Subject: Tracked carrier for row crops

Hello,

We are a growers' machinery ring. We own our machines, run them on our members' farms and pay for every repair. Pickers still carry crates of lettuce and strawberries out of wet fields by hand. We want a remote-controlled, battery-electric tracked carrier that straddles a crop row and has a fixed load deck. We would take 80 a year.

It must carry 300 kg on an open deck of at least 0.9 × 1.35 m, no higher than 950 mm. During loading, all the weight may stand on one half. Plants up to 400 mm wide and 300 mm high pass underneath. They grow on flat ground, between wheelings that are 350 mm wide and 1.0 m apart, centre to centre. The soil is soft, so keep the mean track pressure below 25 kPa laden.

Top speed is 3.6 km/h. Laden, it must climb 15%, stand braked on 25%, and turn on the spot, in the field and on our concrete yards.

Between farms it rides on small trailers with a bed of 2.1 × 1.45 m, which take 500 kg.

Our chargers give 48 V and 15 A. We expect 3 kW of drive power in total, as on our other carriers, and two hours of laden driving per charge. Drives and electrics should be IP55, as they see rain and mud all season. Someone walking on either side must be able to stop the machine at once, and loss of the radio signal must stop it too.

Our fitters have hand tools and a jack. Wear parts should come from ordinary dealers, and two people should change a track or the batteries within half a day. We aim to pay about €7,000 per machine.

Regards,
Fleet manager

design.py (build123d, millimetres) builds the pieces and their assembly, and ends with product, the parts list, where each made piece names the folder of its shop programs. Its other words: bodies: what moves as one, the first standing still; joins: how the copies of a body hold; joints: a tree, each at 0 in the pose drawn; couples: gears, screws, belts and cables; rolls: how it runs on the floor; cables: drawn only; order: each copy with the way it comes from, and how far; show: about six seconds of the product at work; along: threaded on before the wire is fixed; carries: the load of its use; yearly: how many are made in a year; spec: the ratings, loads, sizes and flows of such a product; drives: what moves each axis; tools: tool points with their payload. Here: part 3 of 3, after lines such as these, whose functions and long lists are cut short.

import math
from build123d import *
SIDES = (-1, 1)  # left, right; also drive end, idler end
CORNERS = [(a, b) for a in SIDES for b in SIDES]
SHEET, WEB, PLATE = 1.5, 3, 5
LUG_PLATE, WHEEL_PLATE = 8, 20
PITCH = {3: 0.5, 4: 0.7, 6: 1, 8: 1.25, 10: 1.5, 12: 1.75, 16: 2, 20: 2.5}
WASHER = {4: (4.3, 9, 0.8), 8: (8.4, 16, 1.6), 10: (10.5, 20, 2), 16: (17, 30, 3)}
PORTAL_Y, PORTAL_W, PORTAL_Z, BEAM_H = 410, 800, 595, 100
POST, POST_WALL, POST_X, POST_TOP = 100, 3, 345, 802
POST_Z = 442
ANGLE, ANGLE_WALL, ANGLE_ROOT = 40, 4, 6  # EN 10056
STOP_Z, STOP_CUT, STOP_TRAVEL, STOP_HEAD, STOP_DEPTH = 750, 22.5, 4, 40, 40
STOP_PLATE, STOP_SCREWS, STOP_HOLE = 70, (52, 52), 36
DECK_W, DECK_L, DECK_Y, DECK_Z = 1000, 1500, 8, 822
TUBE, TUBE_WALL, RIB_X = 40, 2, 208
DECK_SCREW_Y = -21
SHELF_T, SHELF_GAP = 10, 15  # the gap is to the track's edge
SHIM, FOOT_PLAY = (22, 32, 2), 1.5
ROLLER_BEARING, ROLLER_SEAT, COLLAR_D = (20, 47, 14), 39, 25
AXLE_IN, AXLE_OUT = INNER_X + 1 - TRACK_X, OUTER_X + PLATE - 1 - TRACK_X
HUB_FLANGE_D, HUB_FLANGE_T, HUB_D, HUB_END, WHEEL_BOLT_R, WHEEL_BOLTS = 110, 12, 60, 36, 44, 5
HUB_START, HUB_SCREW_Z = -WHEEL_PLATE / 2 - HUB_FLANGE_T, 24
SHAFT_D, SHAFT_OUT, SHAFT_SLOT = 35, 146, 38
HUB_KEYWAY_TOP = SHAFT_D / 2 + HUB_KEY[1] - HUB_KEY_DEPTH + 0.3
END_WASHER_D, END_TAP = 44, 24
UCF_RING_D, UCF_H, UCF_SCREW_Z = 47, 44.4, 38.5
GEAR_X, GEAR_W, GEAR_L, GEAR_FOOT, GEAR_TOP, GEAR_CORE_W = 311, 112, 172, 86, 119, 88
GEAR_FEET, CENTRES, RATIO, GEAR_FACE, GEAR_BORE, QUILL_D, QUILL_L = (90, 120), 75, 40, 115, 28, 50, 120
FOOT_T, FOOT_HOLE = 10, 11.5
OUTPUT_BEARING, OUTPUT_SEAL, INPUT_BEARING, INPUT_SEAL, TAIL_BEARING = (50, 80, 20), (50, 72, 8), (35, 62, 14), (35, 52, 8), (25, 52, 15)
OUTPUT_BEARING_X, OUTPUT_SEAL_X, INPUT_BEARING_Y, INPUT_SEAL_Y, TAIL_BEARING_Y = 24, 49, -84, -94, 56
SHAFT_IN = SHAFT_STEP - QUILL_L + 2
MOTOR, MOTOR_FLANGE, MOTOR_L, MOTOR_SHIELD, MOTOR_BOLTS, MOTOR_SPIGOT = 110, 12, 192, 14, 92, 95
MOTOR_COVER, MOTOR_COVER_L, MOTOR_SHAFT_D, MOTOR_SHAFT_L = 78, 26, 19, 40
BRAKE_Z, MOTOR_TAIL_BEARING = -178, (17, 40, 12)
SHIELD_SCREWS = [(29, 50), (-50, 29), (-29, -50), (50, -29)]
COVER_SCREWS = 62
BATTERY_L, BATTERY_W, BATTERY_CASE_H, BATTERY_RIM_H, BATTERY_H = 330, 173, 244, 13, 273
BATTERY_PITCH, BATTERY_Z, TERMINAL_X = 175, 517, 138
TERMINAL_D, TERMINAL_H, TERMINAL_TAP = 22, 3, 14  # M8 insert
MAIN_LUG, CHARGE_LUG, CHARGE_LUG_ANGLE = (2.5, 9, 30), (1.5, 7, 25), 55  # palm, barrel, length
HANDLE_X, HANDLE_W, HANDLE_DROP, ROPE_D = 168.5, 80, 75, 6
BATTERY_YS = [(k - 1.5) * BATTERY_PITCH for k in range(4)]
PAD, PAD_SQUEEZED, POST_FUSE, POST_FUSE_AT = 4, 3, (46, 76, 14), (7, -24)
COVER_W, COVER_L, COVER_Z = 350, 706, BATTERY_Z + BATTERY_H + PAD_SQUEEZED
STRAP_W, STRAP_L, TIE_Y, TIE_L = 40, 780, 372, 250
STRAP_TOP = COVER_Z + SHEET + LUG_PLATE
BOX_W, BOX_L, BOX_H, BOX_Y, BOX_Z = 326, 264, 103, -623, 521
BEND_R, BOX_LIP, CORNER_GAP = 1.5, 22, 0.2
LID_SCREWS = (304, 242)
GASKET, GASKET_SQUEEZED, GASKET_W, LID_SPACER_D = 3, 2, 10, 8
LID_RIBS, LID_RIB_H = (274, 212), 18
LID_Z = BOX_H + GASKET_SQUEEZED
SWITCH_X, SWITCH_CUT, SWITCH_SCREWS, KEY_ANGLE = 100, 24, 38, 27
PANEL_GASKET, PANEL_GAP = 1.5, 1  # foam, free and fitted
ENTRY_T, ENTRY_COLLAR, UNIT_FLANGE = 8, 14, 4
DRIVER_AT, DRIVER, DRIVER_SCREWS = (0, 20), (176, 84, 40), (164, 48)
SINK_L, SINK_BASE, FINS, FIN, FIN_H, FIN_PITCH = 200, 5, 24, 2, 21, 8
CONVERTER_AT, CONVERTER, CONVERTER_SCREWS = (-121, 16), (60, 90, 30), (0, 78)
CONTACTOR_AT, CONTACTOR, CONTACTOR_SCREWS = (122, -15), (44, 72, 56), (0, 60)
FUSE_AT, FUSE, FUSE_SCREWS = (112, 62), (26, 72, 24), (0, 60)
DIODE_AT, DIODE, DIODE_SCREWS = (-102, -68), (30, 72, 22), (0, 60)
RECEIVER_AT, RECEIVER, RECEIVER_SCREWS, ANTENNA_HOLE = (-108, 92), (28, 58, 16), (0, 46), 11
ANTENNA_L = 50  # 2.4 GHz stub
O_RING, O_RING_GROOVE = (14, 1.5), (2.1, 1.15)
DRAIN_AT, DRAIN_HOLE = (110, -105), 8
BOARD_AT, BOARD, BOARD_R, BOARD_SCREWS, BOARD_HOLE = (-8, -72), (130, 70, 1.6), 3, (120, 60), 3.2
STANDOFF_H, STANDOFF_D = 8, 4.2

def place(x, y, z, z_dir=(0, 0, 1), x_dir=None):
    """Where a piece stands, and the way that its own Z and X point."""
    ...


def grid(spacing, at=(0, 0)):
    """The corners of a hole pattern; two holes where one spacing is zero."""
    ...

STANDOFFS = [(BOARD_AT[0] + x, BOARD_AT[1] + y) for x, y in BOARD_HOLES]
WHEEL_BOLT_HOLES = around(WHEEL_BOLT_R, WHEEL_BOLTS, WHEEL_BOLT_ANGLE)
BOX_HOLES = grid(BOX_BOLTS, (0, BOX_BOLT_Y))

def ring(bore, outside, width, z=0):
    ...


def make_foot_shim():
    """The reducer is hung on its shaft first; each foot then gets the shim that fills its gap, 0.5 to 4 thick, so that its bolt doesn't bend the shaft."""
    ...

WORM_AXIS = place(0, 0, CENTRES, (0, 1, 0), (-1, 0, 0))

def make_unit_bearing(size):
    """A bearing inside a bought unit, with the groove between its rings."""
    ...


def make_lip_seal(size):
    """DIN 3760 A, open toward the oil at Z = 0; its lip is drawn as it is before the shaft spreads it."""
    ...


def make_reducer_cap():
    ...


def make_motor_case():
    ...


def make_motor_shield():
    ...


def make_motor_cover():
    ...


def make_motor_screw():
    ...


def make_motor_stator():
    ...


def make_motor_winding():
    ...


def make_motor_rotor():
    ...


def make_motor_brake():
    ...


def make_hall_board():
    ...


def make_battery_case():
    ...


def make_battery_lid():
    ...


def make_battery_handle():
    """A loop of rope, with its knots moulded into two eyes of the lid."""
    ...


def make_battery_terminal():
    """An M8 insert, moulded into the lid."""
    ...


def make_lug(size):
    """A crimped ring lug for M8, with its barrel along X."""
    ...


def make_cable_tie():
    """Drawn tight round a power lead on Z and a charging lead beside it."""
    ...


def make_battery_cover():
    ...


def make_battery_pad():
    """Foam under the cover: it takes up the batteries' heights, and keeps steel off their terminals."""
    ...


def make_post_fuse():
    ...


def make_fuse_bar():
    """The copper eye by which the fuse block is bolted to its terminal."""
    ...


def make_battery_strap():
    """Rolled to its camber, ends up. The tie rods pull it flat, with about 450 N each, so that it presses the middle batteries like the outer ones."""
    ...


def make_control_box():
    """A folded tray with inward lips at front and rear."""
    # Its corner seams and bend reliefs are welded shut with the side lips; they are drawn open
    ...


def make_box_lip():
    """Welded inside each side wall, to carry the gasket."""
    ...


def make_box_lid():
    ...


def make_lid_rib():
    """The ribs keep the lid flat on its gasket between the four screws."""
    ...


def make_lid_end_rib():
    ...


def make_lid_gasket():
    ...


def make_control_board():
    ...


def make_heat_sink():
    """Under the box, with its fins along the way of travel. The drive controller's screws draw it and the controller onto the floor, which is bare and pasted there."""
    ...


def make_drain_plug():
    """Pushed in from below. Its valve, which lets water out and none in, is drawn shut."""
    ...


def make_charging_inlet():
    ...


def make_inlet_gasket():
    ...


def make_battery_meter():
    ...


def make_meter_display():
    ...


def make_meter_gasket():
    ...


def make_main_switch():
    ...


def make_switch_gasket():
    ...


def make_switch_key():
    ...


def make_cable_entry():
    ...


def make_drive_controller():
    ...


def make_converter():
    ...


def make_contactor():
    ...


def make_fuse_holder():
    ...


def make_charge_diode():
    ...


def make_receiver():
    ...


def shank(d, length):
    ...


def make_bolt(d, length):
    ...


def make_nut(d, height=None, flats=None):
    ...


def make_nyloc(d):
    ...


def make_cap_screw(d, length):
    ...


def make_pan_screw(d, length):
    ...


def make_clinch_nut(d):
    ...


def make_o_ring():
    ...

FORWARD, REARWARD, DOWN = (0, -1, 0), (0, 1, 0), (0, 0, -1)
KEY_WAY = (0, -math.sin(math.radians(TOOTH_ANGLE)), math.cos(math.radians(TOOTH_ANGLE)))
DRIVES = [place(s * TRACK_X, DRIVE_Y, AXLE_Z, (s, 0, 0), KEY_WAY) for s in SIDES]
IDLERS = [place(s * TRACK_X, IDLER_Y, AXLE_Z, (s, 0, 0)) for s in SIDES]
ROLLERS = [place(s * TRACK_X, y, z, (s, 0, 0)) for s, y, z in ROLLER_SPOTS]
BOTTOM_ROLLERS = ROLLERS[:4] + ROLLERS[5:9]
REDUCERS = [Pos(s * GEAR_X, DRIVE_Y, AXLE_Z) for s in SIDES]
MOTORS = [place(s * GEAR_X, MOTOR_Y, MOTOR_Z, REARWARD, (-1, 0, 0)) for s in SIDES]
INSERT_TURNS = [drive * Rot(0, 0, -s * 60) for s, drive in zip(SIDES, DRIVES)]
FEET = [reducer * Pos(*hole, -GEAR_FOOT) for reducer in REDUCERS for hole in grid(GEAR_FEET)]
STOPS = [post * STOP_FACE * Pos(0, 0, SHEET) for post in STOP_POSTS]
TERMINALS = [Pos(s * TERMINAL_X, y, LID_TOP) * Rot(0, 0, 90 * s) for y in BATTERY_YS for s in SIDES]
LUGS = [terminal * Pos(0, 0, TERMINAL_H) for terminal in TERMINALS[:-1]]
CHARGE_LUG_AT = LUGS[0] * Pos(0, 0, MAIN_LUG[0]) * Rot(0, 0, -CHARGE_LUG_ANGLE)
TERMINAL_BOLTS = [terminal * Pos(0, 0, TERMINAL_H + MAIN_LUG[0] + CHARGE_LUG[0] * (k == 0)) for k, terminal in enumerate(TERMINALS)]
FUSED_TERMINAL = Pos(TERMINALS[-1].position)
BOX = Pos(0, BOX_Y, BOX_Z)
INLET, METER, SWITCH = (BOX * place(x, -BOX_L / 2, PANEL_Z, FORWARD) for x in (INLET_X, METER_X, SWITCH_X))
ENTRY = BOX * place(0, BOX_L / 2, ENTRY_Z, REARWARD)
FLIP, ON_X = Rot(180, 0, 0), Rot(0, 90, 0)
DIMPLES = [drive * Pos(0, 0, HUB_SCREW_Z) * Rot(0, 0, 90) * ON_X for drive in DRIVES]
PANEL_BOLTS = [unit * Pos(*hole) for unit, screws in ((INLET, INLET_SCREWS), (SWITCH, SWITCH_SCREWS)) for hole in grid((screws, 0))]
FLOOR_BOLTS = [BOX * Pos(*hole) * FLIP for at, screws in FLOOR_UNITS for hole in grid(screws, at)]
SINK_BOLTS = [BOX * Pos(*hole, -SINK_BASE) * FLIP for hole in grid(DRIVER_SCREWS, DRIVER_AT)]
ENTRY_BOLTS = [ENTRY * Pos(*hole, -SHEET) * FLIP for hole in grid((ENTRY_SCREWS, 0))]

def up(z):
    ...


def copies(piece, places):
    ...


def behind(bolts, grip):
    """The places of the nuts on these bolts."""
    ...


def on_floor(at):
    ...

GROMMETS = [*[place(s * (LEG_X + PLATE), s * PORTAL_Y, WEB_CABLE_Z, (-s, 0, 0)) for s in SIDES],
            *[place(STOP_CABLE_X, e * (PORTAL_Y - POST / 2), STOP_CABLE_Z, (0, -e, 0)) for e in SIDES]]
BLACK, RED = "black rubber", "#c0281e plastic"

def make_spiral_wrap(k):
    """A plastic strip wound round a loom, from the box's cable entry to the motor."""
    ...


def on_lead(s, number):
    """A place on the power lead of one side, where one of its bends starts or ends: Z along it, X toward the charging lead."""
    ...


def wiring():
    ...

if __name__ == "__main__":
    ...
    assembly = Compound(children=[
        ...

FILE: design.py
        *copies(make_lip_seal(INPUT_SEAL), [reducer * WORM_AXIS * up(INPUT_SEAL_Y + INPUT_SEAL[2]) * FLIP for reducer in REDUCERS]),  # Input seal
        *copies(make_unit_bearing(TAIL_BEARING), [reducer * WORM_AXIS * up(TAIL_BEARING_Y) for reducer in REDUCERS]),  # Worm bearing
        *copies(make_reducer_cap(), [reducer * WORM_AXIS * up(GEAR_L / 2 - 9) for reducer in REDUCERS]),  # Reducer cap
        *copies(make_foot_shim(), [foot * up(-SHIM[2]) for foot in FEET]),  # Foot shim
        *copies(ring(*WASHER[10]), behind(FEET, SHIM[2] + SHELF_T)),  # Foot washer
        *copies(make_bolt(10, 40), behind(FEET, SHIM[2] + SHELF_T + WASHER[10][2])),  # Foot bolt
        *copies(make_nyloc(10), [foot * up(FOOT_T) for foot in FEET]),  # Foot nut

        *copies(make_motor_case(), MOTORS),  # Motor case
        *copies(make_motor_shield(), MOTORS),  # Motor shield
        *copies(make_motor_cover(), MOTORS),  # Motor cover
        *copies(make_motor_stator(), MOTORS),  # Motor stator
        *copies(make_motor_winding(), MOTORS),  # Motor winding
        *copies(make_motor_rotor(), MOTORS),  # Motor rotor
        *copies(make_motor_brake(), [motor * up(BRAKE_Z) for motor in MOTORS]),  # Motor brake
        *copies(make_hall_board(), [motor * up(-MOTOR_L) * FLIP for motor in MOTORS]),  # Hall board
        *copies(make_unit_bearing(ROLLER_BEARING), [motor * up(-18) for motor in MOTORS]),  # Motor front bearing
        *copies(make_unit_bearing(MOTOR_TAIL_BEARING), [motor * up(2 - MOTOR_L) for motor in MOTORS]),  # Motor rear bearing
        *copies(make_motor_screw(), [motor * Pos(*hole, z) * FLIP for motor in MOTORS for holes, z in (([(-x, y) for x, y in SHIELD_SCREWS], -MOTOR_L), (grid((COVER_SCREWS, COVER_SCREWS)), 6 - MOTOR_L - MOTOR_COVER_L)) for hole in holes]),  # Motor screw
        *copies(make_cap_screw(8, 25), [motor * Pos(*hole, -MOTOR_FLANGE) * FLIP for motor in MOTORS for hole in grid((MOTOR_BOLTS, MOTOR_BOLTS))]),  # Motor bolt
        make_spiral_wrap(0),  # Left wrap-1
        make_spiral_wrap(1),  # Right wrap-1

        *copies(make_battery_case(), [Pos(0, y, BATTERY_Z) for y in BATTERY_YS]),  # Battery case
        *copies(make_battery_lid(), [Pos(0, y, BATTERY_Z + BATTERY_CASE_H) for y in BATTERY_YS]),  # Battery lid
        *copies(make_battery_handle(), [Pos(s * HANDLE_X, y, BATTERY_Z + BATTERY_CASE_H) for y in BATTERY_YS for s in SIDES]),  # Battery handle
        *copies(make_battery_terminal(), TERMINALS),  # Battery terminal
        *copies(make_lug(MAIN_LUG), LUGS),  # Cable lug
        CHARGE_LUG_AT * make_lug(CHARGE_LUG),  # Charging lug-1
        FUSED_TERMINAL * make_post_fuse(),  # Post fuse-1
        FUSED_TERMINAL * make_fuse_bar(),  # Fuse bar-1
        *copies(ring(*WASHER[8]), TERMINAL_BOLTS),  # Terminal washer
        *copies(make_bolt(8, 16), [bolt * up(WASHER[8][2]) for bolt in TERMINAL_BOLTS]),  # Terminal bolt
        *copies(make_cable_tie(), [on_lead(-1, 2), on_lead(-1, 5), on_lead(1, 4)]),  # Cable tie
        up(COVER_Z - PAD) * make_battery_pad(),  # Battery pad-1
        up(COVER_Z) * make_battery_cover(),  # Battery cover-1
        up(COVER_Z + SHEET) * make_battery_strap(),  # Battery strap-1
        *copies(shank(8, TIE_L), [Pos(0, e * TIE_Y, PORTAL_Z - 18 + TIE_L) for e in SIDES]),  # Tie rod
        *copies(make_nut(8), [Pos(0, e * TIE_Y, PORTAL_Z) for e in SIDES]),  # Tie nut
        *copies(make_nyloc(8), [place(0, e * TIE_Y, z, way) for z, way in ((PORTAL_Z - PLATE, DOWN), (STRAP_TOP, (0, 0, 1))) for e in SIDES]),  # Tie lock nut

        BOX * make_control_box(),  # Control box-1
        *copies(make_box_lip(), [BOX * Pos(s * (BOX_W - BOX_LIP - SHEET) / 2, 0, BOX_H - SHEET) for s in SIDES]),  # Box lip
        BOX * up(BOX_H) * make_lid_gasket(),  # Lid gasket-1
        BOX * up(LID_Z) * make_box_lid(),  # Box lid-1
        *copies(make_clinch_nut(4), [BOX * Pos(*hole, BOX_H - SHEET) * FLIP for hole in grid(LID_SCREWS)]),  # Clinch nut
        *copies(make_lid_rib(), [BOX * place(0, y + SHEET / 2, LID_Z - LID_RIB_H / 2, FORWARD) for _, y in grid((0, LID_RIBS[1] - SHEET))]),  # Lid rib
        *copies(make_lid_end_rib(), [BOX * place(x - SHEET / 2, 0, LID_Z - LID_RIB_H / 2, (1, 0, 0)) for x, _ in grid((LID_RIBS[0] - SHEET, 0))]),  # Lid end rib
        *copies(ring(WASHER[4][0], LID_SPACER_D, GASKET_SQUEEZED), [BOX * Pos(*hole, BOX_H) for hole in grid(LID_SCREWS)]),  # Lid spacer
        *copies(ring(*WASHER[4]), [BOX * Pos(*hole, LID_Z + SHEET) for hole in grid(LID_SCREWS)]),  # Lid washer
        *copies(make_pan_screw(4, 10), [BOX * Pos(*hole, LID_Z + SHEET + WASHER[4][2]) for hole in grid(LID_SCREWS)]),  # Lid screw
        *copies(make_cap_screw(6, 12), [BOX * Pos(*hole, -ANGLE_WALL) * FLIP for hole in BOX_HOLES]),  # Box screw
        *copies(make_clinch_nut(6), [on_floor(hole) for hole in BOX_HOLES]),  # Box nut
        INLET * make_charging_inlet(),  # Charging inlet-1
        INLET * make_inlet_gasket(),  # Inlet gasket-1
        METER * make_battery_meter(),  # Battery meter-1
        METER * make_meter_display(),  # Meter display-1
        METER * make_meter_gasket(),  # Meter gasket-1
        SWITCH * make_main_switch(),  # Main switch-1
        SWITCH * make_switch_gasket(),  # Switch gasket-1
        SWITCH * Rot(0, 0, KEY_ANGLE) * make_switch_key(),  # Switch key-1
        ENTRY * make_cable_entry(),  # Cable entry-1
        *copies(make_pan_screw(4, 16), ENTRY_BOLTS),  # Entry screw
        *copies(make_nyloc(4), behind(ENTRY_BOLTS, SHEET + ENTRY_T)),  # Entry nut
        *copies(make_pan_screw(4, 14), PANEL_BOLTS),  # Panel screw
        *copies(make_nyloc(4), behind(PANEL_BOLTS, SHEET + PANEL_GAP + UNIT_FLANGE)),  # Panel nut
        on_floor(DRIVER_AT) * make_drive_controller(),  # Drive controller-1
        BOX * place(*DRIVER_AT, 0, REARWARD) * make_heat_sink(),  # Heat sink-1
        *copies(make_pan_screw(4, 20), SINK_BOLTS),  # Sink screw
        *copies(make_nyloc(4), behind(SINK_BOLTS, SINK_BASE + SHEET + UNIT_FLANGE)),  # Sink nut
        on_floor(CONVERTER_AT) * make_converter(),  # Converter-1
        on_floor(CONTACTOR_AT) * make_contactor(),  # Contactor-1
        on_floor(FUSE_AT) * make_fuse_holder(),  # Fuse holder-1
        on_floor(DIODE_AT) * make_charge_diode(),  # Charge diode-1
        on_floor(RECEIVER_AT) * make_receiver(),  # Receiver-1
        on_floor(RECEIVER_AT) * up(O_RING_GROOVE[1] / 2) * make_o_ring(),  # Antenna O-ring-1
        BOX * Pos(*DRAIN_AT) * make_drain_plug(),  # Drain plug-1
        *copies(make_pan_screw(4, 12), FLOOR_BOLTS),  # Floor screw

        *copies(make_nyloc(4), behind(FLOOR_BOLTS, SHEET + UNIT_FLANGE)),  # Floor nut
        *copies(ring(3, STANDOFF_D, STANDOFF_H), [BOX * Pos(*hole) for hole in STANDOFFS]),  # Standoff
        BOX * Pos(*BOARD_AT, STANDOFF_H) * make_control_board(),  # Control board-1
        *copies(make_pan_screw(3, 6), [BOX * Pos(*hole, STANDOFF_H + BOARD[2]) for hole in STANDOFFS]),  # Board screw
    ])


# ---------------------------------------------------------------- product


def of(name, *numbers):
    return [f"{name}-{number}" for number in numbers]


def first(name, count):
    return of(name, *range(1, count + 1))


def nth(name, k, each=1):
    """The k-th set of copies of a piece that comes in sets of this many."""
    return of(name, *range(k * each + 1, (k + 1) * each + 1))


def put(names, way=(0, 0, 1), travel=60):
    return {"put": names, "from": list(way), "travel": travel}


def via(names, *moves):
    return {"put": names, "path": [list(move) for move in moves]}


def built(name, steps, way, travel):
    """A sub-assembly that is built aside, and then put in."""
    return [{"group": name, "steps": steps}, put(["@" + name], way, travel)]


def tapped(d, *holes):
    return [{"male": False, "d": d, "pitch": PITCH[d], "from": list(a), "to": list(b)} for a, b in holes]


def tapped_z(d, places, z0, z1):
    return tapped(d, *[((*p, z0), (*p, z1)) for p in places])


def made(material, finish, *names, **more):
    return {name: {"folder": name.lower().replace(" ", "_"), "material": material, "finish": finish, **more} for name in names}


def unit(sold_as, *parts):
    """The parts of one bought unit: (piece, material, finish, grams[, threads])."""
    return {name: {"bought": sold_as, "material": material, "finish": finish, "grams": grams, **({"threads": threads[0]} if threads else {})} for name, material, finish, grams, *threads in parts}


GREY, ZINC, STEEL, BLACK_PAINT, BLACK_PLASTIC = "#555c6a paint", "zinc steel", "steel", "#26282e paint", "black plastic"
S235, S355, C45, CRMO, DC01, ALLOY = "mild steel S235", "structural steel S355", "steel C45", "alloy steel 42CrMo4", "steel DC01", "aluminium A380"
STAINLESS, BALL_STEEL = "stainless steel 304", "bearing steel 100Cr6"
NAMES = ("left", "right")
POST_COPIES = ["Stop post-1", "Post-1", "Post-2", "Stop post-2"]
ROLLER_NAMES = [f"{side} {name}" for side in NAMES for name in ("roller 1", "roller 2", "roller 3", "roller 4", "carrier roller")]
ROLLER_AXLES = [copy for k in range(2) for copy in (*nth("Roller axle", k, 4), *nth("Carrier axle", k))]
MOTOR_PARTS = ["Motor case", "Motor shield", "Motor cover", "Motor stator", "Motor winding", "Motor rotor", "Motor brake", "Hall board", "Motor front bearing", "Motor rear bearing"]
REDUCER_PARTS = ["Reducer housing", "Worm", "Worm wheel", "Reducer quill", "Input bearing", "Input seal", "Worm bearing", "Reducer cap"]

pieces = {
    **made(S355, GREY, "Portal plate", "Portal top", "Leg web", "Post", "Stop post", "Post cap", "Outrigger", "Track web", "Inner side plate", "Outer side plate", "Bulkhead", "Shelf", "Battery rail", "Box rail",
           "Deck side", "Deck cross bar", "Deck middle rib", "Deck end rib", "Deck block", "Fork arm", "Fork bridge", "Battery strap"),
    **made(S235, GREY, "Idler disc", "Idler cap"),
    **made(DC01, GREY, "Deck end cap", "Control box", "Box lip", "Box lid", "Lid rib", "Lid end rib"),
    **made(DC01, "#3a3f47 paint", "Battery cover"),
    **made(DC01, "#f2c81b paint", "Stop plate"),
    **made(C45, BLACK_PAINT, "Roller", "Sprocket", "Sprocket hub", "Idler hub"),
    **made(C45, STEEL, "Drive shaft"),
    **made(CRMO, ZINC, "Roller axle", "Carrier axle", "Idler axle"),  # from bar that is sold quenched and tempered
    **made(S235, ZINC, "End washer"),
    **made(STAINLESS, STEEL, "Inner sleeve", "Outer sleeve", "Idler sleeve", "Foot shim"),
    **made("aluminium 6063-T6", "aluminium", "Heat sink"),
    **made("foam", "black rubber", "Lid gasket", "Battery pad"),
    **made("FR4", "green plastic", "Control board"),
    **unit("rubber track 180 x 80 x 44, steel links and cords", ("Track", "rubber NR", "#3d3d40 rubber", 24000)),
    **unit("worm reducer NMRV075, 40:1, for a 110 servo flange",
           ("Reducer housing", ALLOY, "aluminium", 3900,
            tapped(8, *[((x, -GEAR_FACE, z), (x, 20 - GEAR_FACE, z)) for x, z in grid((MOTOR_BOLTS, MOTOR_BOLTS), (0, CENTRES))])),
           ("Worm", "case-hardening steel 16MnCr5", STEEL, 850), ("Worm wheel", "phosphor bronze", "bronze", 1400), ("Reducer quill", "ductile iron", STEEL, 1900),
           ("Output bearing", BALL_STEEL, STEEL, 370), ("Input bearing", BALL_STEEL, STEEL, 150), ("Worm bearing", BALL_STEEL, STEEL, 130),
           ("Output seal", "rubber NBR", BLACK, 25), ("Input seal", "rubber NBR", BLACK, 15), ("Reducer cap", "rubber NBR", BLACK, 15)),
    **unit("brushless motor 110 frame, 48 V 1500 W 3000 rpm, with Hall sensors and 3.2 N m brake",
           ("Motor case", "aluminium 6063-T6", BLACK_PAINT, 1500), ("Motor shield", ALLOY, BLACK_PAINT, 330), ("Motor cover", ALLOY, BLACK_PAINT, 110),
           ("Motor stator", "electrical steel M400-50A", STEEL, 2300), ("Motor winding", "copper", "copper", 900), ("Motor rotor", C45, STEEL, 1900), ("Motor brake", S235, "blackened steel", 600),
           ("Hall board", "FR4", "green plastic", 10), ("Motor front bearing", BALL_STEEL, STEEL, 105), ("Motor rear bearing", BALL_STEEL, STEEL, 65), ("Motor screw", S235, ZINC, 0.3)),
    **unit("flange bearing unit UCF207", ("Flange housing", "cast iron", "#6f7fa3 paint", 1200),
           ("Flange insert", BALL_STEEL, STEEL, 250, tapped(8, ((UCF_RING_D / 2, 0, UCF_SCREW_Z), (SHAFT_D / 2, 0, UCF_SCREW_Z))))),
    **unit("sealed ball bearing 6204-2RS, greased for life", ("Roller bearing inner", BALL_STEEL, STEEL, 30), ("Roller bearing outer", BALL_STEEL, STEEL, 76)),
    **unit("sealed ball bearing 6205-2RS, greased for life", ("Idler bearing inner", BALL_STEEL, STEEL, 40), ("Idler bearing outer", BALL_STEEL, STEEL, 88)),
    **unit("shaft seal DIN 3760 AS 28x47x7, with dust lip", ("Roller seal", "rubber NBR", BLACK, 13)),
    **unit("shaft seal DIN 3760 AS 32x52x7, with dust lip", ("Idler seal", "rubber NBR", BLACK, 15)),
    **unit("lead-acid traction battery 12 V 85 Ah, M8 insert terminals", ("Battery case", "PP", "white plastic", 24200), ("Battery lid", "PP", "#e0142c plastic", 700), ("Battery handle", "PP", "white plastic", 5),
           ("Battery terminal", "brass C360", "brass", 25, tapped_z(8, [(0, 0)], TERMINAL_H, TERMINAL_H - TERMINAL_TAP))),
    **unit("ring lug 16 mm2 for M8, with insulating sleeve", ("Cable lug", "copper", "copper", 10)),
    **unit("ring lug 4 mm2 for M8, with insulating sleeve", ("Charging lug", "copper", "copper", 4)),
    **unit("cable tie 3.6 x 100", ("Cable tie", "PA6", "white plastic", 0.4)),
    **unit("charging socket 48 V 15 A, IP65, shrouded, with pilot contact and gasket", ("Charging inlet", "PA6-GF30 V0", BLACK_PLASTIC, 30), ("Inlet gasket", "foam", BLACK, 0.4)),
    **unit("battery meter 48 V, IP65, snap-in, with gasket", ("Battery meter", "ABS", BLACK_PLASTIC, 25), ("Meter display", "glass", "#8fa596 plastic", 3), ("Meter gasket", "foam", BLACK, 0.1)),
    **unit("battery isolator switch 48 V 200 A, IP65, with key and gasket", ("Main switch", "PA6-GF30 V0", BLACK_PLASTIC, 130), ("Switch key", "PA6", "#f01432 plastic", 20), ("Switch gasket", "foam", BLACK, 0.3)),
    **unit("emergency stop switch 22 mm, IP65, latching, normally closed, 24 V 10 A",
           ("Stop body", "PA6-GF30 V0", BLACK_PLASTIC, 25, [{"male": True, "d": 22, "pitch": 1, "from": [0, 0, 0], "to": [0, 0, -14]}]), ("Stop button", "PA6", RED, 10)),
    **unit("panel nut M22 x 1", ("Stop nut", "brass C360", "chrome", 5, [{"male": False, "d": 22, "pitch": 1, "from": [0, 0, 0], "to": [0, 0, 4]}])),
    **unit("split cable entry frame, 8 ways, IP65, with strain relief and two conduit clamps", ("Cable entry", "PA6", BLACK_PLASTIC, 60)),
    **unit("dual brushless motor controller 48 V, 2 x 40 A, 80 A peak, cooled through its base, with brake outputs", ("Drive controller", ALLOY, "aluminium", 950)),
    **unit("DC-DC converter 48 V to 24 V 5 A, common minus, fused", ("Converter", ALLOY, "aluminium", 300)),
    **unit("DC contactor 48 V 150 A, coil 24 V 6 W", ("Contactor", "PA6-GF30 V0", BLACK_PLASTIC, 380)),
    **unit("fuse holder with stud terminals, fuse 58 V 10 A", ("Fuse holder", "PA6-GF30 V0", BLACK_PLASTIC, 60)),
    **unit("terminal fuse block for M8, with two fuses, 58 V 100 A and 20 A", ("Post fuse", "PA6-GF30 V0", BLACK_PLASTIC, 100), ("Fuse bar", "copper", "copper", 10.5)),
    **unit("ideal diode module 80 V 30 A, with stud terminals", ("Charge diode", "PA6-GF30 V0", BLACK_PLASTIC, 70)),
    **unit("push-in drain and breather valve for an 8 mm hole, IP66", ("Drain plug", "rubber EPDM", BLACK, 0.6)),
    **unit("spacer ring 4.3 x 8 x 2", ("Lid spacer", "brass C360", "brass", 0.6)),
    **unit("radio receiver 2.4 GHz 5 V, serial output, with fail-safe relay 24 V 1 A and antenna", ("Receiver", "ABS", BLACK_PLASTIC, 30)),
    **unit("rubber grommet for a 6 mm cable, 10 mm hole, 5 mm plate", ("Grommet", "rubber EPDM", BLACK, 0.6)),
    **unit("spiral cable wrap 14 mm, left loom", ("Left wrap", "HDPE", BLACK_PLASTIC, 32)),
    **unit("spiral cable wrap 14 mm, right loom", ("Right wrap", "HDPE", BLACK_PLASTIC, 32)),
    **unit("parallel key DIN 6885 A 10x8x56", ("Hub key", C45, STEEL, 33)),
    **unit("parallel key DIN 6885 A 8x7x80", ("Reducer key", C45, STEEL, 34)),
    # Screws in tapped holes and thin nuts go in with threadlocker, and the bolts through the box with sealant; neither is drawn
    **{name: {"bought": size} for name, size in {
        "Axle washer": "ISO7089 M16", "Lock nut": "ISO4035 M20", "Stop screw": "ISO7045 M4x8", "Terminal bolt": "ISO4017 M8x16", "Terminal washer": "ISO7089 M8",
        "Tension nut": "ISO4032 M20", "Tension screw": "ISO4017 M20x150", "Wheel screw": "ISO4762 M10x30", "Hub screw": "ISO4026 M8x10", "Dimple screw": "ISO4026 M8x16", "End screw": "ISO4762 M10x25",
        "Flange nut": "ISO7040 M12", "Foot bolt": "ISO4017 M10x40", "Foot washer": "ISO7089 M10", "Foot nut": "ISO7040 M10", "Tie rod": "ROD M8x250", "Tie nut": "ISO4032 M8", "Tie lock nut": "ISO7040 M8",
        "Clinch nut": "CLINCH M4", "Lid screw": "ISO7045 M4x10", "Lid washer": "NYLON M4", "Box screw": "ISO4762 M6x12", "Box nut": "CLINCH M6", "Antenna O-ring": "ORING 14x1.5",
        "Entry screw": "ISO7045 M4x16", "Entry nut": "ISO10511 M4", "Panel screw": "ISO7045 M4x14", "Panel nut": "ISO10511 M4", "Sink screw": "ISO7045 M4x20", "Sink nut": "ISO10511 M4",
        "Floor screw": "ISO7045 M4x12", "Floor nut": "ISO10511 M4", "Standoff": "STANDOFF M3x8", "Board screw": "ISO7045 M3x6"}.items()},
    **{name: {"bought": size, "finish": "blackened steel"} for name, size in {
        "Deck screw": "ISO4762 M8x20", "Idler screw": "ISO10642 M10x30", "Motor bolt": "ISO4762 M8x25", "Axle nut": "ISO7040 M16", "Carrier nut": "ISO4035 M16", "Flange bolt": "ISO4017 M12x40", "Insert screw": "ISO4026 M8x8"}.items()},
}
pieces["Left wrap"]["flexible"] = pieces["Right wrap"]["flexible"] = True
pieces["Drive shaft"]["threads"] = tapped_z(10, [(0, 0)], SHAFT_IN, SHAFT_IN + END_TAP)
pieces["Idler axle"]["threads"] = tapped_z(10, [(0, 0)], AXLE_OUT, AXLE_OUT - END_TAP)
pieces["Post cap"]["threads"] = tapped_z(8, [(0, DECK_SCREW_Y)], LUG_PLATE, 0)
pieces["Stop post"]["threads"] = tapped(4, *[((POST / 2, y, z), (POST / 2 - POST_WALL, y, z)) for y, z in grid(STOP_SCREWS, (0, STOP_Z - POST_Z))])
pieces["Idler hub"]["threads"] = tapped_z(10, WHEEL_BOLT_HOLES, -WHEEL_PLATE / 2, HUB_START)
pieces["Sprocket hub"]["threads"] = pieces["Idler hub"]["threads"] + tapped(8, ((HUB_D / 2, 0, HUB_SCREW_Z), (HUB_KEYWAY_TOP, 0, HUB_SCREW_Z)), ((0, HUB_D / 2, HUB_SCREW_Z), (0, SHAFT_D / 2, HUB_SCREW_Z)))

bodies = {"frame": ["Portal plate-1"], "key": ["Switch key-1"], **{f"{side} stop": nth("Stop button", k) for k, side in enumerate(NAMES)}}
joints = [{"name": "main switch", "type": "hinge", "on": "frame", "moves": "key", "at": list(SWITCH.position), "axis": FORWARD, "range": [0, 90], "holds_by": ["Switch key-1", "Main switch-1"]},
          *[{"name": f"{side} stop", "type": "slide", "on": "frame", "moves": f"{side} stop", "at": list(STOPS[k].position), "axis": [-SIDES[k], 0, 0], "range": [0, STOP_TRAVEL],
             "holds_by": [*nth("Stop button", k), *nth("Stop body", k)]} for k, side in enumerate(NAMES)]]
couples, joins = [], []


def wheel(name, parts, at, axis=(1, 0, 0)):
    bodies[name] = parts
    joints.append({"name": name, "type": "hinge", "on": "frame", "moves": name, "at": list(at.position), "axis": list(axis)})


def join(kind, name, *others):
    joins.extend([name, other, kind] for other in others)


for k, side in enumerate(NAMES):
    wheel(f"{side} drive", [*[f"{name}-{k + 1}" for name in ("Drive shaft", "Sprocket hub", "Sprocket", "Hub key", "Reducer key", "Hub screw", "Dimple screw", "End washer", "End screw", "Worm wheel", "Reducer quill")],
                            *nth("Wheel screw", k, WHEEL_BOLTS), *nth("Flange insert", k, 2), *nth("Insert screw", k, 2)], DRIVES[k])
    wheel(f"{side} motor", [*nth("Motor rotor", k), *nth("Worm", k)], MOTORS[k], REARWARD)
    wheel(f"{side} idler", [*nth("Idler disc", k), *nth("Idler hub", k), *nth("Wheel screw", k + 2, WHEEL_BOLTS), *nth("Idler bearing outer", k, 2), *nth("Idler seal", k, 2)], IDLERS[k])
    couples += [{"follows": f"{side} motor", "drive": f"{side} drive", "ratio": RATIO, "between": [f"Worm-{k + 1}", f"Worm wheel-{k + 1}"], "unit": True},
                {"follows": f"{side} idler", "drive": f"{side} drive", "between": [f"Idler disc-{k + 1}", f"Sprocket-{k + 1}"], "belt": f"Track-{k + 1}"}]
    join("press", f"Idler hub-{k + 1}", *nth("Idler bearing outer", k, 2), *nth("Idler seal", k, 2))
    join("press", f"Idler axle-{k + 1}", *nth("Idler bearing inner", k, 2))
    # MAG fillet welds
    members = [*of("Outrigger", k + 1, k + 3), *of("Track web", k + 1, k + 3), *nth("Bulkhead", k)]
    join("weld", f"Inner side plate-{k + 1}", *members, *nth("Shelf", k))
    join("weld", f"Outer side plate-{k + 1}", *members)
    for web in of("Track web", k + 1, k + 3):
        join("weld", web, *of("Outrigger", k + 1, k + 3))
    join("weld", f"Fork bridge-{k + 1}", *nth("Fork arm", k, 2))
    join("weld", f"Portal top-{k + 1}", *nth("Portal plate", k, 2), *POST_COPIES[2 * k:2 * k + 2])
    join("weld", f"Battery rail-{k + 1}", *of("Portal plate", 2, 3))
    join("weld", f"Box rail-{k + 1}", "Portal plate-1")
    join("weld", f"Deck side-{k + 1}", *first("Deck cross bar", 5), *of("Deck end cap", k + 1, k + 3))
for k, name in enumerate(ROLLER_NAMES):
    wheel(name, [*nth("Roller", k), *nth("Roller bearing outer", k, 2), *nth("Roller seal", k, 2)], ROLLERS[k])
    couples.append({"follows": name, "drive": f"{NAMES[k // 5]} drive", "between": [f"Roller-{k + 1}", f"Sprocket-{k // 5 + 1}"], "belt": f"Track-{k // 5 + 1}"})
    join("press", f"Roller-{k + 1}", *nth("Roller bearing outer", k, 2), *nth("Roller seal", k, 2))
    join("press", ROLLER_AXLES[k], *nth("Roller bearing inner", k, 2))
for k in range(4):
    for member in (POST_COPIES[k], *nth("Leg web", k), *nth("Outrigger", k)):
        join("weld", member, *nth("Portal plate", k // 2, 2))
    join("weld", f"Post cap-{k + 1}", POST_COPIES[k])
    join("weld", f"Deck block-{k + 1}", f"Deck cross bar-{2 + k // 2 * 2}")
    join("weld", f"Deck middle rib-{k + 1}", *of("Deck cross bar", 2 + k // 2, 3 + k // 2))
    join("weld", f"Deck end rib-{k + 1}", *of("Deck cross bar", 1 + k // 2 * 3, 2 + k // 2 * 3))
join("press", "Control box-1", *first("Clinch nut", 4), *first("Box nut", 4), *first("Standoff", 6))
join("weld", "Control box-1", *first("Box lip", 2))
join("weld", "Box lid-1", *first("Lid rib", 2), *first("Lid end rib", 2))  # short TIG stitches
join("clamp", "Cable entry-1", "Left wrap-1", "Right wrap-1")  # the wraps are also wound on their looms from end to end
for k in range(4):
    join("rests", f"Battery case-{k + 1}", *first("Battery rail", 2))  # and the strap presses them down through the foam
join("glue", "Battery cover-1", "Battery pad-1")  # self-adhesive foam
join("snap", "Control box-1", "Battery meter-1")


def portal_steps(k):
    """Laid on its inner plate, and closed by the outer one."""
    inner, outer, way = (2, 1, FORWARD) if k == 0 else (3, 4, REARWARD)
    return [{"put": of("Portal plate", inner)}, put(POST_COPIES[2 * k:2 * k + 2], way, 120), put(nth("Post cap", k, 2)), put(nth("Leg web", k, 2), way, 120), put(nth("Portal top", k), way, 120),
            put(of("Portal plate", outer), way)]


def track_frame_steps(k, out, inward):
    return [{"put": nth("Inner side plate", k)}, put(nth("Bulkhead", k), out), put(of("Outrigger", k + 1, k + 3), out, 150),
            put(of("Track web", k + 1), DOWN, 120), put(of("Track web", k + 3), travel=80), put(nth("Outer side plate", k), out), put(nth("Shelf", k), inward)]


def bearing_steps(name, k, hub, shaft, out, inward):
    """One bearing goes into the hub, then the axle, then the other bearing and both seals."""
    rings = lambda n: [f"{name} bearing inner-{n}", f"{name} bearing outer-{n}"]
    return [{"put": [hub]}, put(rings(2 * k + 1), inward), put([shaft], out, 180), put(rings(2 * k + 2), out, 100),
            put(of(f"{name} seal", 2 * k + 1), inward, 100), put(of(f"{name} seal", 2 * k + 2), out, 100)]


def running_gear_steps(k, out, inward):
    steps = []
    for n in range(5 * k, 5 * k + 5):
        roller = [*bearing_steps("Roller", n, f"Roller-{n + 1}", ROLLER_AXLES[n], out, inward), put(nth("Inner sleeve", n), inward), put(nth("Outer sleeve", n), out, 80)]
        carrier = n % 5 == 4
        outer = len(ROLLERS + IDLERS) + (len(BOTTOM_ROLLERS) + k if carrier else n - k)
        steps += built(ROLLER_NAMES[n], roller, (0, 0, 1) if carrier else DOWN, 90)
        steps += [put(nth("Axle washer", n), inward, 30), put(nth("Axle nut", n), inward, 30),
                  put(nth("Axle washer", outer), out, 30), put(nth("Carrier nut", k) if carrier else nth("Axle nut", outer), out, 30)]
    n = len(ROLLERS) + k
    fork = [{"put": nth("Fork bridge", k)}, put(nth("Fork arm", k, 2), REARWARD), put(nth("Tension screw", k), REARWARD, 170),
            put(nth("Lock nut", k), FORWARD, 150), put(of("Tension nut", 2 * k + 2), FORWARD, 100)]
    idler = [*bearing_steps("Idler", k, f"Idler hub-{k + 1}", f"Idler axle-{k + 1}", out, inward), put(nth("Idler disc", k), out, 120), put(nth("Wheel screw", k + 2, WHEEL_BOLTS), out),
             put(of("Idler sleeve", 2 * k + 1), inward, 80), put(of("Idler sleeve", 2 * k + 2), out, 80), *built(f"{NAMES[k]} fork", fork, FORWARD, 160),
             put(nth("Inner sleeve", n), inward), put(nth("Outer sleeve", n), out, 80)]
    # The front tension nut is held at its place and turned onto the screw as the idler slides in; it is listed before it
    steps += [put(of("Tension nut", 2 * k + 1), travel=80), *built(f"{NAMES[k]} idler", idler, REARWARD, 340),
              put(nth("Axle washer", n), inward, 30), put(nth("Axle nut", n), inward, 30), put(nth("Idler cap", k), out, 20), put(nth("Idler screw", k), out, 40)]
    flange = lambda n: [f"Flange housing-{n}", f"Flange insert-{n}"]
    sprocket = [{"put": nth("Sprocket hub", k)}, put(nth("Sprocket", k), out), put(nth("Wheel screw", k, WHEEL_BOLTS), out)]
    shaft = [{"put": nth("Drive shaft", k)}, put(nth("Hub key", k), KEY_WAY), *built(f"{NAMES[k]} sprocket", sprocket, out, 180), put(nth("Hub screw", k), KEY_WAY, 20),
             put(nth("Dimple screw", k), DIMPLES[k].z_axis.direction, 20), put(flange(2 * k + 1), inward, 240), put(nth("Reducer key", k), KEY_WAY)]
    nuts = lambda n, way: [via(nth("Flange nut", 2 * n + m, 2), (21 * way[0], 0, 0), (0, 0, rise)) for m, rise in enumerate((100, -100))]
    steps += [*built(f"{NAMES[k]} drive shaft", shaft, FORWARD, 240), put(nth("Flange bolt", 2 * k, 4), inward), *nuts(2 * k, out),
              put(flange(2 * k + 2), out), put(nth("Flange bolt", 2 * k + 1, 4), out), *nuts(2 * k + 1, inward),
              put(nth("Insert screw", k, 2), (INSERT_TURNS[k] * ON_X).z_axis.direction, 12)]
    reducer = [{"put": [*[f"{name}-{k + 1}" for name in REDUCER_PARTS], *nth("Output bearing", k, 2), *nth("Output seal", k, 2)]},
               put(nth("Foot nut", 2 * k, 2), (-1, 0, 0), 25), put(nth("Foot nut", 2 * k + 1, 2), (1, 0, 0), 25)]
    return steps + [*built(f"{NAMES[k]} reducer", reducer, inward, 130), put(nth("End washer", k), inward), put(nth("End screw", k), inward),
                    put(nth("Foot shim", 2 * k, 2), (-1, 0, 0), 25), put(nth("Foot shim", 2 * k + 1, 2), (1, 0, 0), 25), put(nth("Foot washer", k, 4), DOWN, 20), put(nth("Foot bolt", k, 4), DOWN, 45),
                    put([*[f"{name}-{k + 1}" for name in MOTOR_PARTS], *nth("Motor screw", k, 8)], FORWARD), put(nth("Motor bolt", k, 4), FORWARD, 30),
                    {"put": nth("Track", k), "in_place": "wound"}]  # endless: hooked on the sprocket and levered over the slackened idler


def stop_steps(k, out, inward):
    stop = [{"put": nth("Stop plate", k)}, put([*nth("Stop body", k), *nth("Stop button", k)], out, 50), put(nth("Stop nut", k), inward, 45)]
    return [*built(f"{NAMES[k]} stop", stop, out, 50), put(nth("Stop screw", k, 4), out, 12)]


box_steps = [{"put": ["Control box-1"]}, put(first("Box nut", 4), travel=110), put(first("Box lip", 2), travel=10), put(first("Standoff", 6), DOWN, 12), put(["Drain plug-1"], DOWN, 10),
             put(["Control board-1"], travel=110), put(first("Board screw", 6), travel=110),
             *[via(nth("Clinch nut", k), (0, 0, -10), (-30 * a, -30 * b, 0), (0, 0, 40)) for k, (a, b) in enumerate(CORNERS)],
             via(["Charging inlet-1", "Inlet gasket-1"], (0, 40, 0), (0, 0, 90)), via(["Main switch-1", "Switch gasket-1"], (0, 50, 0), (0, 0, 90)), put(["Switch key-1"], FORWARD, 40),
             put(["Battery meter-1", "Meter display-1", "Meter gasket-1"], FORWARD, 30), via(of("Panel nut", 1, 2), (0, 30, 0), (0, 0, 100)),
             *[via(of("Panel nut", 3 + k), (12 * s, 0, 0), (0, 30, 0), (0, 0, 100)) for k, s in enumerate(SIDES)], put(first("Panel screw", 4), FORWARD, 15),
             put(["Cable entry-1"], REARWARD, 20), via(first("Entry screw", 2), (0, -42, 0), (0, 0, 100)), put(first("Entry nut", 2), REARWARD, 30),
             via(["Converter-1"], (0, 0, 50), (30, 0, 0), (0, 0, 70)), put(["Drive controller-1", "Fuse holder-1", "Charge diode-1", "Antenna O-ring-1"], travel=110),
             via(["Receiver-1"], (0, 0, ANTENNA_L + 2), (0, -20, 0), (0, 0, 110)), via(["Contactor-1"], (0, 0, 20), (-8, 0, 0), (0, 0, 90)), put(first("Floor screw", 10), DOWN, 15),
             put(first("Floor nut", 8), travel=110), via(of("Floor nut", 9, 10), (0, 0, 40), (0, -20, 0), (0, 0, 70)),
             put(["Heat sink-1"], DOWN, 30), put(first("Sink screw", 4), DOWN, 45), put(first("Sink nut", 4), travel=110)]
lid_steps = [{"put": ["Box lid-1"]}, put(first("Lid rib", 2), DOWN), put(first("Lid end rib", 2), DOWN)]
deck_steps = [{"put": ["Deck side-1"]}, put(first("Deck cross bar", 5)), put(["Deck side-2"], (1, 0, 0)), put([*first("Deck middle rib", 4), *first("Deck end rib", 4)]),
              put(of("Deck end cap", 1, 2), FORWARD), put(of("Deck end cap", 3, 4), REARWARD), put(first("Deck block", 4), DOWN)]
battery_steps = [put([*nth("Battery case", k), *nth("Battery lid", k), *nth("Battery handle", k, 2), *nth("Battery terminal", k, 2)], travel=320) for k in range(4)]
battery_steps += [put([*first("Cable lug", 7), "Post fuse-1", "Fuse bar-1"]), put(["Charging lug-1"]), put(first("Terminal washer", 8)), put(first("Terminal bolt", 8), travel=25),
                  {"put": first("Cable tie", 3), "in_place": "tied"}]
order = [*portal_steps(0), put(first("Box rail", 2), FORWARD), put(first("Battery rail", 2), REARWARD), *built("rear portal", portal_steps(1), REARWARD, 60),
         *[step for k, s in enumerate(SIDES) for step in built(f"{NAMES[k]} track frame", track_frame_steps(k, (s, 0, 0), (-s, 0, 0)), (s, 0, 0), 200)],
         *[step for k, s in enumerate(SIDES) for step in running_gear_steps(k, (s, 0, 0), (-s, 0, 0))],
         *[put(nth("Grommet", k), spot.z_axis.direction, 12) for k, spot in enumerate(GROMMETS)],
         *[step for k, s in enumerate(SIDES) for step in stop_steps(k, (s, 0, 0), (-s, 0, 0))],
         *built("control box", box_steps, (0, 0, 1), 120), put(first("Box screw", 4), DOWN, 20),
         {"put": ["Left wrap-1", "Right wrap-1"], "in_place": "wound"},
         put(["Lid gasket-1"]), put(first("Lid spacer", 4)), *built("lid", lid_steps, (0, 0, 1), 60), put(first("Lid washer", 4)), put(first("Lid screw", 4), travel=15),
         *battery_steps, put(first("Tie rod", 2), travel=30), put(first("Tie nut", 2), travel=250), put(of("Tie lock nut", 1, 2), DOWN, 110),
         *built("battery cover", [{"put": ["Battery cover-1"]}, put(["Battery pad-1"], DOWN)], (0, 0, 1), 60), put(["Battery strap-1"]), put(of("Tie lock nut", 3, 4), travel=40),
         *built("deck", deck_steps, (0, 0, 1), 60), put(first("Deck screw", 4), travel=40)]

product = {
    "name": "Electric tracked gantry chassis",
    "yearly": 80,
    "pieces": pieces, "bodies": bodies, "joins": joins, "joints": joints, "couples": couples, "order": order,
    "rolls": {"along": [0, -1, 0], "wheels": [[f"{side} drive", f"Sprocket-{k + 1}"] for k, side in enumerate(NAMES)]},
    # Each track: 4.7 N m x 40 x 0.7, and twice that at the controller's peak current.
    # The brakes, 3.2 N m x 40, hold the laden chassis on a 30% slope; with the load on the front half, a hard stop may lift its tail.
    "drives": [{"joint": f"{side} drive", "by": [f"Motor stator-{k + 1}", f"Motor rotor-{k + 1}"], "rated": 130, "peak": 260, "speed": 450, "brake": True} for k, side in enumerate(NAMES)],
    "tools": [{"on": "Deck cross bar-3", "at": [0, DECK_Y, DECK_Z + TUBE], "payload_kg": 300}],
    "carries": [{"on": [*first("Deck cross bar", 5), *first("Deck side", 2)], "newtons": 3000}],
    # 48 V, 75 A: four batteries in series, 100 A fuse on the plus post, main switch, contactor, drive controller, on 16 mm2 leads.
    # The controller's loss, 110 W at most, goes through the box's floor into the heat sink outside.
    # 48 V, 15 A: charging socket, through a diode that keeps its pins dead, to the 20 A fuse on the plus post.
    # 48 V, 1 A: converter, meter and precharge, behind the main switch and a 10 A fuse.
    # 24 V, 0.5 A: converter, control board with its 2 A fuse, both stop buttons and the receiver's fail-safe relay in series, and the coils of contactor and precharge relay.
    # Either button, or the receiver's relay when the signal is lost, drops both, which cuts the motors and sets their brakes; the board stays alive and starts again only from the transmitter's neutral.
    # Precharge: the board's relay fills the controller through 68 ohms, and the contactor closes once both its sides read alike. A welded contactor shows in the same readings.
    # 5 V, 0.5 A: the board's regulator, for its controller and the receiver.
    # Each motor: phases (6 mm2), Hall sensors and brake, from its socket on the drive controller through its loom.
    # The board also takes the receiver and the charger's pilot contact, and drives the controller's speed and enable inputs.
    "cables": wiring(),
    "show": [{"move": {"roll": 1200}, "seconds": 2.5}, {"move": {"roll": 0}, "seconds": 2.5}, {"move": {"right stop": STOP_TRAVEL}, "seconds": 0.3}, {"move": {"main switch": 90}, "seconds": 0.7}],
    "spec": {"grams": 375000, "volts": 48, "watts": 3000, "ip": 55},
}
